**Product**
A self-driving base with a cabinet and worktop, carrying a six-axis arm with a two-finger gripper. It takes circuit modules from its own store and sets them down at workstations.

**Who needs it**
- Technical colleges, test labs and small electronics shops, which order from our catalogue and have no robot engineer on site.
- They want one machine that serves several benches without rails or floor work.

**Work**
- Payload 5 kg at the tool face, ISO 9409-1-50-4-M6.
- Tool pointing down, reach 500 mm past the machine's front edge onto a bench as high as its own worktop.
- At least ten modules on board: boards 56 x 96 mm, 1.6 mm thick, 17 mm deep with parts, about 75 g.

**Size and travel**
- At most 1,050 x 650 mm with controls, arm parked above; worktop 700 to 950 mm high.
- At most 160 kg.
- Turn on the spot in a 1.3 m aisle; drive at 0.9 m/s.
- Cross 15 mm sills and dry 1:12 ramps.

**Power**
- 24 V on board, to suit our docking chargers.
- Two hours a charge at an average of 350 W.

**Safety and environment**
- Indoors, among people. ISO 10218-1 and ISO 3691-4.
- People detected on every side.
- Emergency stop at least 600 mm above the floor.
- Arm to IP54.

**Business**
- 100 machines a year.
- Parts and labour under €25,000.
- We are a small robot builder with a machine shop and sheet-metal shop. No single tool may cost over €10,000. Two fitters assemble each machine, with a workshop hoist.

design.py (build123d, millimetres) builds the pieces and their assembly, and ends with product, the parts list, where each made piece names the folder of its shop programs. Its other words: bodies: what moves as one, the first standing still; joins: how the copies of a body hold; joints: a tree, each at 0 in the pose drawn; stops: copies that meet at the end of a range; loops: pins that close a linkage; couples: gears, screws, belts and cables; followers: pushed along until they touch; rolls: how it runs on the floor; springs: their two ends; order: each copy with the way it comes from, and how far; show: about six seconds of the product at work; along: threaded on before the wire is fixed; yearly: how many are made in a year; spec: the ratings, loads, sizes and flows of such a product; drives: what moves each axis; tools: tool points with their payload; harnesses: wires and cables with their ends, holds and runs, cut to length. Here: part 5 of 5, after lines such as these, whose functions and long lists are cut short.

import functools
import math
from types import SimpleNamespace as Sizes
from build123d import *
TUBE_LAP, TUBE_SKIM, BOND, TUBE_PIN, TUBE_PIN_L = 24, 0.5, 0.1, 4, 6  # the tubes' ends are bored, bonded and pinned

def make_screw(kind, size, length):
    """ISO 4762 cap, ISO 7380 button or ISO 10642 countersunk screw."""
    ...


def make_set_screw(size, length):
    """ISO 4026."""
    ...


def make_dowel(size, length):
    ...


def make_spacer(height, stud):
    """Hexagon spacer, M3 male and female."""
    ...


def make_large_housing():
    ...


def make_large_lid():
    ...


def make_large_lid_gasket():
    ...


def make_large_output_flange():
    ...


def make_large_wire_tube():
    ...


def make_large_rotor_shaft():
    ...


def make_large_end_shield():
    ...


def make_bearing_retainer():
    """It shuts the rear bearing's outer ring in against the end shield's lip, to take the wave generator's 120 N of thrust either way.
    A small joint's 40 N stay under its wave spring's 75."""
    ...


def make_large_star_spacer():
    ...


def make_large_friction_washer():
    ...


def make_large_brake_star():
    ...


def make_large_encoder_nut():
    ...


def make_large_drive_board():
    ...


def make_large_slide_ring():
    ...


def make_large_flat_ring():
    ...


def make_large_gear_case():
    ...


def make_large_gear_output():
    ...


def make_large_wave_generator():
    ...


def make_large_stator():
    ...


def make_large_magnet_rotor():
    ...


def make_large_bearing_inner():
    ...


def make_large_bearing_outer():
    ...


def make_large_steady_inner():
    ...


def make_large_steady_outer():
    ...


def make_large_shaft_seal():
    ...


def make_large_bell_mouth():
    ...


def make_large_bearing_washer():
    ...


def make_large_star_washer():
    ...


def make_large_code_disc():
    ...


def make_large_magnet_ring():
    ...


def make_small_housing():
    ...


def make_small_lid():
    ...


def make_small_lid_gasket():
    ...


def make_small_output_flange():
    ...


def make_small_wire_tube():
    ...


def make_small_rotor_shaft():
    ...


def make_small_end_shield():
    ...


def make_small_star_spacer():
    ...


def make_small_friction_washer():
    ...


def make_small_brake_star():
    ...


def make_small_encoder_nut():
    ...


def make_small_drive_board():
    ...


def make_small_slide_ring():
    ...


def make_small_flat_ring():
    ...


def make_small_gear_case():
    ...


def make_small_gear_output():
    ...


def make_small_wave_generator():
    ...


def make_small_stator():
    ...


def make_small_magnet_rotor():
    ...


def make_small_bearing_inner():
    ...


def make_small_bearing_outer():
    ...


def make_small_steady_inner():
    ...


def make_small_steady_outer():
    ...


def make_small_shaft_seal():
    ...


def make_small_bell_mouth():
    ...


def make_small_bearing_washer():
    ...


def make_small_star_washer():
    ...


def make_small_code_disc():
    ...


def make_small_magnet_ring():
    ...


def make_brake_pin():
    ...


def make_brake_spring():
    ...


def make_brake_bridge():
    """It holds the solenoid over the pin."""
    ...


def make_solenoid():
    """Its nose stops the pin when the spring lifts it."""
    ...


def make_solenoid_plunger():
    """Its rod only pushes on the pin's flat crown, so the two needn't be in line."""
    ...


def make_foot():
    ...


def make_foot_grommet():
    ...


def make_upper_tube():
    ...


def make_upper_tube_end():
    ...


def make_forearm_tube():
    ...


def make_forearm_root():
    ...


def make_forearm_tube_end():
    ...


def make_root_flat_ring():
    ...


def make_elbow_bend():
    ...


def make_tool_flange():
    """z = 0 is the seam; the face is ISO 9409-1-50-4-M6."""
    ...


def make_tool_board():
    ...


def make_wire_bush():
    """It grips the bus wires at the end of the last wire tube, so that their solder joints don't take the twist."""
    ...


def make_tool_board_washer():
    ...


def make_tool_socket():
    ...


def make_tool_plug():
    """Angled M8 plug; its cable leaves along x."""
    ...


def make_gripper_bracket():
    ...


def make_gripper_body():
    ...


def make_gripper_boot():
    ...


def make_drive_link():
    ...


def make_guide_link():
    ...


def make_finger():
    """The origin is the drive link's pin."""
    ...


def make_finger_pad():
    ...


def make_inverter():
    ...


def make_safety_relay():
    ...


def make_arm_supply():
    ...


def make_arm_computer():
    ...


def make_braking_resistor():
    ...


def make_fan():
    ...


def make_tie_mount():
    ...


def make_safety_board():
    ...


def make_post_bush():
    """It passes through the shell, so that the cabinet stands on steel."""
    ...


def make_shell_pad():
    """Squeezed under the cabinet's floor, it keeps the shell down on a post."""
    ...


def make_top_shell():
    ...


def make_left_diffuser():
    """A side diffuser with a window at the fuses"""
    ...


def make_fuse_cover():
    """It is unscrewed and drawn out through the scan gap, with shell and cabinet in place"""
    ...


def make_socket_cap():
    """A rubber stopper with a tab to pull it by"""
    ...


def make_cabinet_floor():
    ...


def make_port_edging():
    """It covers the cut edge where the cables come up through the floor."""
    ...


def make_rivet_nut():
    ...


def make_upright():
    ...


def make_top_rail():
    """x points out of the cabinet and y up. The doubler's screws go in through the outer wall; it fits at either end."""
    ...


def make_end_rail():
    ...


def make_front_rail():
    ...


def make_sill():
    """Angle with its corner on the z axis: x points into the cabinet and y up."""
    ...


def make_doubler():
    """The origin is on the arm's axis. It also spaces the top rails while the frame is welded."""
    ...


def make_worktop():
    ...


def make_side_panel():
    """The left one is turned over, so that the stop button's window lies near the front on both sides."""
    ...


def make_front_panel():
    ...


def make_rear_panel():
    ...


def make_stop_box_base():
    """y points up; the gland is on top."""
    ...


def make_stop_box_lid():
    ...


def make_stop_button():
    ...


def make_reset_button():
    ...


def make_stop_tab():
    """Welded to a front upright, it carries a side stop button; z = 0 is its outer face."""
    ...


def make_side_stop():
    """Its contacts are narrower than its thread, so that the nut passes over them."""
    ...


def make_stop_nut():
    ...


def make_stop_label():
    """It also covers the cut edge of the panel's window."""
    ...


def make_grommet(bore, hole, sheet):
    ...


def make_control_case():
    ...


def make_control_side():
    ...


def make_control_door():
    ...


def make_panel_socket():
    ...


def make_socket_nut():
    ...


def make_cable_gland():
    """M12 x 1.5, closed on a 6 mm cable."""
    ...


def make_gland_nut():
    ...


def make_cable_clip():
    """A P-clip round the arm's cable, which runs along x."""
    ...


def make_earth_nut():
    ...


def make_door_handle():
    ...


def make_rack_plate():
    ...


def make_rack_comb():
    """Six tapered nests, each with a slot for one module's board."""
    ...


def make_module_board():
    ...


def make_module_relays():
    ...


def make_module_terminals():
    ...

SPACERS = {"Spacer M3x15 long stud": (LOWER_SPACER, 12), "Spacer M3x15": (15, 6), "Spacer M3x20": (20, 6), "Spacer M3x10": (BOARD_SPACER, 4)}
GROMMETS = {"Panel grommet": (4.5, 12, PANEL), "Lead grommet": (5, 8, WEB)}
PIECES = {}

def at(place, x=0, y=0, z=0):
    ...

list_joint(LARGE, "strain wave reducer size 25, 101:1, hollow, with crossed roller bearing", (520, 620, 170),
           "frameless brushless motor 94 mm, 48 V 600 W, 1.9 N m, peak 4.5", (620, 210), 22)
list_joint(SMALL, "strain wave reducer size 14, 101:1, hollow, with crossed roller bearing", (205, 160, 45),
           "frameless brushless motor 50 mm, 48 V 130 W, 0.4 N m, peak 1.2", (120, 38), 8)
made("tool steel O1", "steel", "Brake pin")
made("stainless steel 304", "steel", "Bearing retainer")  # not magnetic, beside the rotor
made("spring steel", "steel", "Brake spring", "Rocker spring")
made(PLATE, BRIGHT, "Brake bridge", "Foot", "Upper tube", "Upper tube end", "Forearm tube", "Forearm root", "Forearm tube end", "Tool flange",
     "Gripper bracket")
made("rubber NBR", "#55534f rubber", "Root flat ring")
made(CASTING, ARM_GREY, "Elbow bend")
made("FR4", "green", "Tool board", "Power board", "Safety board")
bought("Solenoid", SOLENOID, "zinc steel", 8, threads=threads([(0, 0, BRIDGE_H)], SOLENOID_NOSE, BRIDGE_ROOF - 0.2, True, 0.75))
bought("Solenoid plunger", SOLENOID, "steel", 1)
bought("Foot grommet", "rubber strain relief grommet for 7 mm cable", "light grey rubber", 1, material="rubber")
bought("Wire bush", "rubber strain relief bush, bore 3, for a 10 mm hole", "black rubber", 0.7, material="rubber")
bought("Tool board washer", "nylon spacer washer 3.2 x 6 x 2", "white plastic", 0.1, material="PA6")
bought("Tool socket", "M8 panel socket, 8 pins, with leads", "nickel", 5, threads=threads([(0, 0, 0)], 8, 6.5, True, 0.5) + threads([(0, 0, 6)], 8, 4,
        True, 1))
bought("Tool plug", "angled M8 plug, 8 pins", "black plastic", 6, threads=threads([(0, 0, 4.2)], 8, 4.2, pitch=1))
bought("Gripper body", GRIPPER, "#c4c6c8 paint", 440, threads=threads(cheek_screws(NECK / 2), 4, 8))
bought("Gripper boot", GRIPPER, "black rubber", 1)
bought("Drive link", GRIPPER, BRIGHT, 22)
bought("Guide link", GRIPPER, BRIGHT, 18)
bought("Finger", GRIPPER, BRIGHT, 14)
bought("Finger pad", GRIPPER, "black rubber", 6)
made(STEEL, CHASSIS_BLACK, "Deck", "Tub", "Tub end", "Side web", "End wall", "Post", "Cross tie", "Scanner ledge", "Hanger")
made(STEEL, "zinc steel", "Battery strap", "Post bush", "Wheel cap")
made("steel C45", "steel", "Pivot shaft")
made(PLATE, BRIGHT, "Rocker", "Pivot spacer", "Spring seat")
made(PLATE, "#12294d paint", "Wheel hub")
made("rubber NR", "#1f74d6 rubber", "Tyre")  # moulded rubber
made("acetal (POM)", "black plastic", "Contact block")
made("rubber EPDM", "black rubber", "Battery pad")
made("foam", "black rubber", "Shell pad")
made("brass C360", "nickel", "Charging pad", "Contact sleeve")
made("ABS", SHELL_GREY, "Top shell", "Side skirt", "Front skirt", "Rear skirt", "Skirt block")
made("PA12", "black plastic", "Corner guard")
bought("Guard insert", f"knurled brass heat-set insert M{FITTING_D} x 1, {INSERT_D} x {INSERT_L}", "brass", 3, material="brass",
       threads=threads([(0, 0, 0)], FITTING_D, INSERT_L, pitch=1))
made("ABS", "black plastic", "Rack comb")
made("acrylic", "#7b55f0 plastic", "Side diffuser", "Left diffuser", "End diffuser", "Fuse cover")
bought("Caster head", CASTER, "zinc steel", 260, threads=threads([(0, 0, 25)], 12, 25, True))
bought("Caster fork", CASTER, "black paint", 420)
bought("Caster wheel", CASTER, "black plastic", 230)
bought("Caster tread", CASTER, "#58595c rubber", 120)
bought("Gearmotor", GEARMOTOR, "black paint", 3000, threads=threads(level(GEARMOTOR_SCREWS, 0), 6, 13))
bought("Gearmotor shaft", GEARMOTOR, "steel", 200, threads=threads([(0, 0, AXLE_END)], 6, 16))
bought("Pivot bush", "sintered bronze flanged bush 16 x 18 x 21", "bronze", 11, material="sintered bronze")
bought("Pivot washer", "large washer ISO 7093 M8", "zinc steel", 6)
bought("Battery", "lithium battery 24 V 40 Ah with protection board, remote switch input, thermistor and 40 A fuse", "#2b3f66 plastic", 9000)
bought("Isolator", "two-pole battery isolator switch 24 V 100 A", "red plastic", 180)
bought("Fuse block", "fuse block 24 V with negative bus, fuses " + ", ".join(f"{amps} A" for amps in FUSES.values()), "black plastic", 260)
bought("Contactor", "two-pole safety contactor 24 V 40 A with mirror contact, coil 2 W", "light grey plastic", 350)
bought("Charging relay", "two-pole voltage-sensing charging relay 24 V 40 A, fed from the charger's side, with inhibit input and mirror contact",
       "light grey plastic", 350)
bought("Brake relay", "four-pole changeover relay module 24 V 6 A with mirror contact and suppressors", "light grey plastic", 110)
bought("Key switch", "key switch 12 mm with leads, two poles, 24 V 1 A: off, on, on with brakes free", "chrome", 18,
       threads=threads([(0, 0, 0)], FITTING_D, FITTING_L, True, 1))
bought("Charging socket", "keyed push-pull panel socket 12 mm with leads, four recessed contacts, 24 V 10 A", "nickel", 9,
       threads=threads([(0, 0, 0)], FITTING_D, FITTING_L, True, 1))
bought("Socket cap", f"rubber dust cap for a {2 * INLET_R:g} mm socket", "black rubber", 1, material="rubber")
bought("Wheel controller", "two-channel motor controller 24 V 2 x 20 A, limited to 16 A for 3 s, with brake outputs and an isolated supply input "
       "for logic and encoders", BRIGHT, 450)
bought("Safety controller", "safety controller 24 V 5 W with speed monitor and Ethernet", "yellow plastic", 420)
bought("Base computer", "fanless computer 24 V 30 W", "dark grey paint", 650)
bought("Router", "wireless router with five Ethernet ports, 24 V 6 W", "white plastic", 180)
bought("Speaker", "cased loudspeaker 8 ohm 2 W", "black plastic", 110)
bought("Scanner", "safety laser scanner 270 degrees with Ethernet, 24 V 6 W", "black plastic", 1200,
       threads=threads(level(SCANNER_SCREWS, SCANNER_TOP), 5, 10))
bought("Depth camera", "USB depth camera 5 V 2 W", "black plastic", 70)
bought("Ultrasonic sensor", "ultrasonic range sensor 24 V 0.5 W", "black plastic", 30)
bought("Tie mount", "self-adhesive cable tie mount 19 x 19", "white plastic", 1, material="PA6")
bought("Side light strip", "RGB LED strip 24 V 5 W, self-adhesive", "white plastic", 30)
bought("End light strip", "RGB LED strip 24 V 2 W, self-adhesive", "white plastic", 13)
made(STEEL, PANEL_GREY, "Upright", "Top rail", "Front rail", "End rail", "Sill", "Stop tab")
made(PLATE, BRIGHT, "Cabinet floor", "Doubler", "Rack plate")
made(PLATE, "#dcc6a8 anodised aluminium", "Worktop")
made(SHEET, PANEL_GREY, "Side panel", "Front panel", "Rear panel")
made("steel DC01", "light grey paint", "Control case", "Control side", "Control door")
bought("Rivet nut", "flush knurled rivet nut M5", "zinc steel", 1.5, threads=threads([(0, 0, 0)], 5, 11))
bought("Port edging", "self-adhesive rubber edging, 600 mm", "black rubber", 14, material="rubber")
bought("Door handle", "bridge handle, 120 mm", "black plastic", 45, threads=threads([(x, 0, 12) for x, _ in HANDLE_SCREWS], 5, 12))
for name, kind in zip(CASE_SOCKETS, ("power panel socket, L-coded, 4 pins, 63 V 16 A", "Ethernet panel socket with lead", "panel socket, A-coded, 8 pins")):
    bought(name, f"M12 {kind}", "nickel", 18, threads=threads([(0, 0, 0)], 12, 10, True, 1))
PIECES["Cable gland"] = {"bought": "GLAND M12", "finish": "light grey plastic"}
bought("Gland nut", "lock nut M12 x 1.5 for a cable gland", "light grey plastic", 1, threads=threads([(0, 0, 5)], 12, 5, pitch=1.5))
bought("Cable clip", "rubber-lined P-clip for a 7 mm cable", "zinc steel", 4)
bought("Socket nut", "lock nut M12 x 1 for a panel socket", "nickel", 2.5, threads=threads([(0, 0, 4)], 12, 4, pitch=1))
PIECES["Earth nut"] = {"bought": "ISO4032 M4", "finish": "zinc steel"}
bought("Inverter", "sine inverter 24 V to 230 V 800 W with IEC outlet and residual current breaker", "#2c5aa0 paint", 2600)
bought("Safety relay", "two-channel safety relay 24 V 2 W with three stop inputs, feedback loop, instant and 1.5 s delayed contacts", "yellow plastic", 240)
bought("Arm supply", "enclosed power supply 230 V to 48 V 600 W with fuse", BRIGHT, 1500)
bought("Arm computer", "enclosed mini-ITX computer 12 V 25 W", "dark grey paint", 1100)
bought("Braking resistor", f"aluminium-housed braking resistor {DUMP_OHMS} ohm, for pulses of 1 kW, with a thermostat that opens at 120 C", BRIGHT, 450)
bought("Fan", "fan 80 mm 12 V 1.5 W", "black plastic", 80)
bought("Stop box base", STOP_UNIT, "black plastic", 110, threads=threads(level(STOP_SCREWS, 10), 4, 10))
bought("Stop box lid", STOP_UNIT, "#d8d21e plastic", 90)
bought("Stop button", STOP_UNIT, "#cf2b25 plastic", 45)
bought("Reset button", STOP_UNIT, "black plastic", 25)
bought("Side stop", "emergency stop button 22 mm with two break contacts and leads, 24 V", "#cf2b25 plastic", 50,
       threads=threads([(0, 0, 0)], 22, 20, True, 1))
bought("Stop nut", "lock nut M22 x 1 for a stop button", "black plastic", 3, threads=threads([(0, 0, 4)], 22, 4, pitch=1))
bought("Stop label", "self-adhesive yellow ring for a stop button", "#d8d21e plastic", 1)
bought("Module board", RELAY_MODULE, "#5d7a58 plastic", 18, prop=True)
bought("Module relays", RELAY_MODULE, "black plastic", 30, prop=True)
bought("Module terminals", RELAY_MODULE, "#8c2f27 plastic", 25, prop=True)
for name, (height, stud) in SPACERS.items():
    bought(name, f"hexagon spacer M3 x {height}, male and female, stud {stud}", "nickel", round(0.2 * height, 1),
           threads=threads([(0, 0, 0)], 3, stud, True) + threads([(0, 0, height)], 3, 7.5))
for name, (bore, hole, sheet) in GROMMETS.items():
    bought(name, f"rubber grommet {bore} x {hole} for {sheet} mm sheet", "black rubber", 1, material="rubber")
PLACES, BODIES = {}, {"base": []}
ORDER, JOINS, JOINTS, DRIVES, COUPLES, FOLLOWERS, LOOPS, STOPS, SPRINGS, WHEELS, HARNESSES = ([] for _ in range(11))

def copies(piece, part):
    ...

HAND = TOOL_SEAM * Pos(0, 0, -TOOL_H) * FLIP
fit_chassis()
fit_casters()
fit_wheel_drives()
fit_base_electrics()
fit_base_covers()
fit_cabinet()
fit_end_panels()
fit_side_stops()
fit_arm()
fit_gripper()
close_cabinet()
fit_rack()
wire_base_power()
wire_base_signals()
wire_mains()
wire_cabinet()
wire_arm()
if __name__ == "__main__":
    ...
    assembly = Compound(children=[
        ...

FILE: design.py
        *copies("Left diffuser", make_left_diffuser()),  # Left diffuser
        *copies("Fuse cover", make_fuse_cover()),  # Fuse cover
        *copies("Socket cap", make_socket_cap()),  # Socket cap
        *copies("Top shell", make_top_shell()),  # Top shell
        *copies("Post bush", make_post_bush()),  # Post bush
        *copies("Shell pad", make_shell_pad()),  # Shell pad
        *copies("Cabinet floor", make_cabinet_floor()),  # Cabinet floor
        *copies("Port edging", make_port_edging()),  # Port edging
        *copies("Control case", make_control_case()),  # Control case
        *copies("Control side", make_control_side()),  # Control side
        *copies("Arm socket", make_panel_socket()),  # Arm socket
        *copies("Network socket", make_panel_socket()),  # Network socket
        *copies("Interlock socket", make_panel_socket()),  # Interlock socket
        *copies("Socket nut", make_socket_nut()),  # Socket nut
        *copies("Cable gland", make_cable_gland()),  # Cable gland
        *copies("Gland nut", make_gland_nut()),  # Gland nut
        *copies("Arm computer", make_arm_computer()),  # Arm computer
        *copies("Braking resistor", make_braking_resistor()),  # Braking resistor
        *copies("Safety board", make_safety_board()),  # Safety board
        *copies("Button screw M4x12", make_screw("ISO7380", 4, 12)),  # Button screw M4x12
        *copies("Earth nut", make_earth_nut()),  # Earth nut
        *copies("Fan", make_fan()),  # Fan
        *copies("Cap screw M3x30", make_screw("ISO4762", 3, 30)),  # Cap screw M3x30
        *copies("Arm supply", make_arm_supply()),  # Arm supply
        *copies("Button screw M4x10", make_screw("ISO7380", 4, 10)),  # Button screw M4x10
        *copies("Inverter", make_inverter()),  # Inverter
        *copies("Safety relay", make_safety_relay()),  # Safety relay
        *copies("Control door", make_control_door()),  # Control door
        *copies("Door handle", make_door_handle()),  # Door handle
        *copies("Upright", make_upright()),  # Upright
        *copies("Front rail", make_front_rail()),  # Front rail
        *copies("End rail", make_end_rail()),  # End rail
        *copies("Top rail", make_top_rail()),  # Top rail
        *copies("Sill", make_sill()),  # Sill
        *copies("Rivet nut", make_rivet_nut()),  # Rivet nut
        *copies("Button screw M6x10", make_screw("ISO7380", 6, 10)),  # Button screw M6x10
        *copies("Cap screw M10x30", make_screw("ISO4762", 10, 30)),  # Cap screw M10x30
        *copies("Doubler", make_doubler()),  # Doubler
        *copies("Cable clip", make_cable_clip()),  # Cable clip
        *copies("Cap screw M8x16", make_screw("ISO4762", 8, 16)),  # Cap screw M8x16
        *copies("Dowel 8x24", make_dowel(8, 24)),  # Dowel 8x24
        *copies("Worktop", make_worktop()),  # Worktop
        *copies("Countersunk screw M5x16", make_screw("ISO10642", 5, 16)),  # Countersunk screw M5x16
        *copies("Rear panel", make_rear_panel()),  # Rear panel
        *copies("Panel grommet", make_grommet(*GROMMETS["Panel grommet"])),  # Panel grommet
        *copies("Stop box base", make_stop_box_base()),  # Stop box base
        *copies("Stop box lid", make_stop_box_lid()),  # Stop box lid
        *copies("Stop button", make_stop_button()),  # Stop button
        *copies("Reset button", make_reset_button()),  # Reset button
        *copies("Stop tab", make_stop_tab()),  # Stop tab
        *copies("Side stop", make_side_stop()),  # Side stop
        *copies("Stop nut", make_stop_nut()),  # Stop nut
        *copies("Stop label", make_stop_label()),  # Stop label
        *copies("Front panel", make_front_panel()),  # Front panel
        *copies("Foot", make_foot()),  # Foot
        *copies("Foot grommet", make_foot_grommet()),  # Foot grommet
        *copies("Cap screw M8x30", make_screw("ISO4762", 8, 30)),  # Cap screw M8x30
        *copies("Large housing", make_large_housing()),  # Large housing
        *copies("Large stator", make_large_stator()),  # Large stator
        *copies("Large bearing washer", make_large_bearing_washer()),  # Large bearing washer
        *copies("Large rotor shaft", make_large_rotor_shaft()),  # Large rotor shaft
        *copies("Large magnet rotor", make_large_magnet_rotor()),  # Large magnet rotor
        *copies("Large bearing inner", make_large_bearing_inner()),  # Large bearing inner
        *copies("Large bearing outer", make_large_bearing_outer()),  # Large bearing outer
        *copies("Large end shield", make_large_end_shield()),  # Large end shield
        *copies("Bearing retainer", make_bearing_retainer()),  # Bearing retainer
        *copies("Countersunk screw M3x12", make_screw("ISO10642", 3, 12)),  # Countersunk screw M3x12
        *copies("Spacer M3x15 long stud", make_spacer(*SPACERS["Spacer M3x15 long stud"])),  # Spacer M3x15 long stud
        *copies("Large gear case", make_large_gear_case()),  # Large gear case
        *copies("Large gear output", make_large_gear_output()),  # Large gear output
        *copies("Large wave generator", make_large_wave_generator()),  # Large wave generator
        *copies("Cap screw M4x25", make_screw("ISO4762", 4, 25)),  # Cap screw M4x25
        *copies("Large output flange", make_large_output_flange()),  # Large output flange
        *copies("Large shaft seal", make_large_shaft_seal()),  # Large shaft seal
        *copies("Large wire tube", make_large_wire_tube()),  # Large wire tube
        *copies("Cap screw M4x12", make_screw("ISO4762", 4, 12)),  # Cap screw M4x12
        *copies("Large slide ring", make_large_slide_ring()),  # Large slide ring
        *copies("Dowel 3x8", make_dowel(3, 8)),  # Dowel 3x8
        *copies("Large star spacer", make_large_star_spacer()),  # Large star spacer
        *copies("Large friction washer", make_large_friction_washer()),  # Large friction washer
        *copies("Large brake star", make_large_brake_star()),  # Large brake star
        *copies("Large star washer", make_large_star_washer()),  # Large star washer
        *copies("Large encoder nut", make_large_encoder_nut()),  # Large encoder nut
        *copies("Large code disc", make_large_code_disc()),  # Large code disc
        *copies("Large steady inner", make_large_steady_inner()),  # Large steady inner
        *copies("Large steady outer", make_large_steady_outer()),  # Large steady outer
        *copies("Brake spring", make_brake_spring()),  # Brake spring
        *copies("Brake pin", make_brake_pin()),  # Brake pin
        *copies("Brake bridge", make_brake_bridge()),  # Brake bridge
        *copies("Button screw M3x12", make_screw("ISO7380", 3, 12)),  # Button screw M3x12
        *copies("Solenoid", make_solenoid()),  # Solenoid
        *copies("Solenoid plunger", make_solenoid_plunger()),  # Solenoid plunger
        *copies("Large drive board", make_large_drive_board()),  # Large drive board
        *copies("Spacer M3x20", make_spacer(*SPACERS["Spacer M3x20"])),  # Spacer M3x20
        *copies("Large magnet ring", make_large_magnet_ring()),  # Large magnet ring
        *copies("Set screw M3x3", make_set_screw(3, 3)),  # Set screw M3x3
        *copies("Large bell mouth", make_large_bell_mouth()),  # Large bell mouth
        *copies("Countersunk screw M4x10", make_screw("ISO10642", 4, 10)),  # Countersunk screw M4x10
        *copies("Large flat ring", make_large_flat_ring()),  # Large flat ring
        *copies("Upper tube", make_upper_tube()),  # Upper tube
        *copies("Upper tube end", make_upper_tube_end()),  # Upper tube end
        *copies("Dowel 4x6", make_dowel(TUBE_PIN, TUBE_PIN_L)),  # Dowel 4x6
        *copies("Elbow bend", make_elbow_bend()),  # Elbow bend
        *copies("Forearm tube", make_forearm_tube()),  # Forearm tube
        *copies("Tie mount", make_tie_mount()),  # Tie mount
        *copies("Forearm root", make_forearm_root()),  # Forearm root
        *copies("Root flat ring", make_root_flat_ring()),  # Root flat ring
        *copies("Forearm tube end", make_forearm_tube_end()),  # Forearm tube end
        *copies("Countersunk screw M3x8", make_screw("ISO10642", 3, 8)),  # Countersunk screw M3x8
        *copies("Small flat ring", make_small_flat_ring()),  # Small flat ring
        *copies("Small housing", make_small_housing()),  # Small housing
        *copies("Small stator", make_small_stator()),  # Small stator
        *copies("Small bearing washer", make_small_bearing_washer()),  # Small bearing washer
        *copies("Small rotor shaft", make_small_rotor_shaft()),  # Small rotor shaft
        *copies("Small magnet rotor", make_small_magnet_rotor()),  # Small magnet rotor
        *copies("Small bearing inner", make_small_bearing_inner()),  # Small bearing inner
        *copies("Small bearing outer", make_small_bearing_outer()),  # Small bearing outer
        *copies("Small end shield", make_small_end_shield()),  # Small end shield
        *copies("Small gear case", make_small_gear_case()),  # Small gear case
        *copies("Small gear output", make_small_gear_output()),  # Small gear output
        *copies("Small wave generator", make_small_wave_generator()),  # Small wave generator
        *copies("Cap screw M3x20", make_screw("ISO4762", 3, 20)),  # Cap screw M3x20
        *copies("Small output flange", make_small_output_flange()),  # Small output flange
        *copies("Small shaft seal", make_small_shaft_seal()),  # Small shaft seal
        *copies("Small wire tube", make_small_wire_tube()),  # Small wire tube
        *copies("Cap screw M3x10", make_screw("ISO4762", 3, 10)),  # Cap screw M3x10
        *copies("Small slide ring", make_small_slide_ring()),  # Small slide ring
        *copies("Small star spacer", make_small_star_spacer()),  # Small star spacer
        *copies("Small friction washer", make_small_friction_washer()),  # Small friction washer
        *copies("Small brake star", make_small_brake_star()),  # Small brake star
        *copies("Small star washer", make_small_star_washer()),  # Small star washer
        *copies("Small encoder nut", make_small_encoder_nut()),  # Small encoder nut
        *copies("Small code disc", make_small_code_disc()),  # Small code disc
        *copies("Small steady inner", make_small_steady_inner()),  # Small steady inner
        *copies("Small steady outer", make_small_steady_outer()),  # Small steady outer
        *copies("Small drive board", make_small_drive_board()),  # Small drive board
        *copies("Spacer M3x15", make_spacer(*SPACERS["Spacer M3x15"])),  # Spacer M3x15
        *copies("Small magnet ring", make_small_magnet_ring()),  # Small magnet ring
        *copies("Small bell mouth", make_small_bell_mouth()),  # Small bell mouth
        *copies("Wire bush", make_wire_bush()),  # Wire bush

        *copies("Tool flange", make_tool_flange()),  # Tool flange
        *copies("Tool board washer", make_tool_board_washer()),  # Tool board washer
        *copies("Tool board", make_tool_board()),  # Tool board
        *copies("Tool socket", make_tool_socket()),  # Tool socket
        *copies("Large lid gasket", make_large_lid_gasket()),  # Large lid gasket
        *copies("Large lid", make_large_lid()),  # Large lid
        *copies("Small lid gasket", make_small_lid_gasket()),  # Small lid gasket
        *copies("Small lid", make_small_lid()),  # Small lid
        *copies("Gripper bracket", make_gripper_bracket()),  # Gripper bracket
        *copies("Dowel 6x12", make_dowel(6, 12)),  # Dowel 6x12
        *copies("Gripper body", make_gripper_body()),  # Gripper body
        *copies("Gripper boot", make_gripper_boot()),  # Gripper boot
        *copies("Drive link", make_drive_link()),  # Drive link
        *copies("Guide link", make_guide_link()),  # Guide link
        *copies("Finger", make_finger()),  # Finger
        *copies("Finger pad", make_finger_pad()),  # Finger pad
        *copies("Tool plug", make_tool_plug()),  # Tool plug
        *copies("Side panel", make_side_panel()),  # Side panel
        *copies("Rack plate", make_rack_plate()),  # Rack plate
        *copies("Button screw M5x10", make_screw("ISO7380", 5, 10)),  # Button screw M5x10
        *copies("Rack comb", make_rack_comb()),  # Rack comb
        *copies("Module board", make_module_board()),  # Module board
        *copies("Module relays", make_module_relays()),  # Module relays
        *copies("Module terminals", make_module_terminals()),  # Module terminals
    ])

product = {
    "name": "Mobile manipulator",
    "yearly": 100,
    "pieces": {name: PIECES[name] for name in PLACES},
    "bodies": BODIES,
    "joins": JOINS,
    "joints": JOINTS,
    "stops": STOPS,
    "loops": LOOPS,
    "couples": COUPLES,
    "followers": FOLLOWERS,
    "springs": SPRINGS,
    "drives": DRIVES,
    "tools": [{"on": "Tool flange-1", "at": at(HAND), "payload_kg": 5}],
    "rolls": {"along": [1, 0, 0], "wheels": WHEELS},
    "harnesses": HARNESSES,
    "order": ORDER,
    "show": [
        {"move": {"roll": 400, "base joint": -3.3, "shoulder joint": 2.3, "wrist joint 1": 2.3, "wrist joint 3": 15.3}, "seconds": 1.5},
        {"move": {"shoulder joint": 5.3, "elbow joint": 16.1, "wrist joint 1": 21.4}, "seconds": 0.8},
        {"move": {"grip": -11.8}, "seconds": 0.4},
        {"move": {"shoulder joint": 2.3, "elbow joint": 0, "wrist joint 1": 2.3}, "seconds": 0.6},
        {"move": {"base joint": 171.5, "elbow joint": -15, "wrist joint 1": -15, "wrist joint 2": 35, "wrist joint 3": -159.5}, "seconds": 1.6},
        {"move": {"shoulder joint": 5.8, "elbow joint": 15.6, "wrist joint 1": 21.4, "wrist joint 2": 0}, "seconds": 0.8},
        {"move": {"grip": 30}, "seconds": 0.6},
    ],
    # The mass is an estimate: base 65, cabinet 40, control box 15, arm 18.4 and gripper 0.7 kg.
    "spec": {"grams": 140000, "volts": 24, "watts": 350, "mates": [["Tool flange-1", "PCD 50"], ["Foot-1", "PCD 132"]]},
}
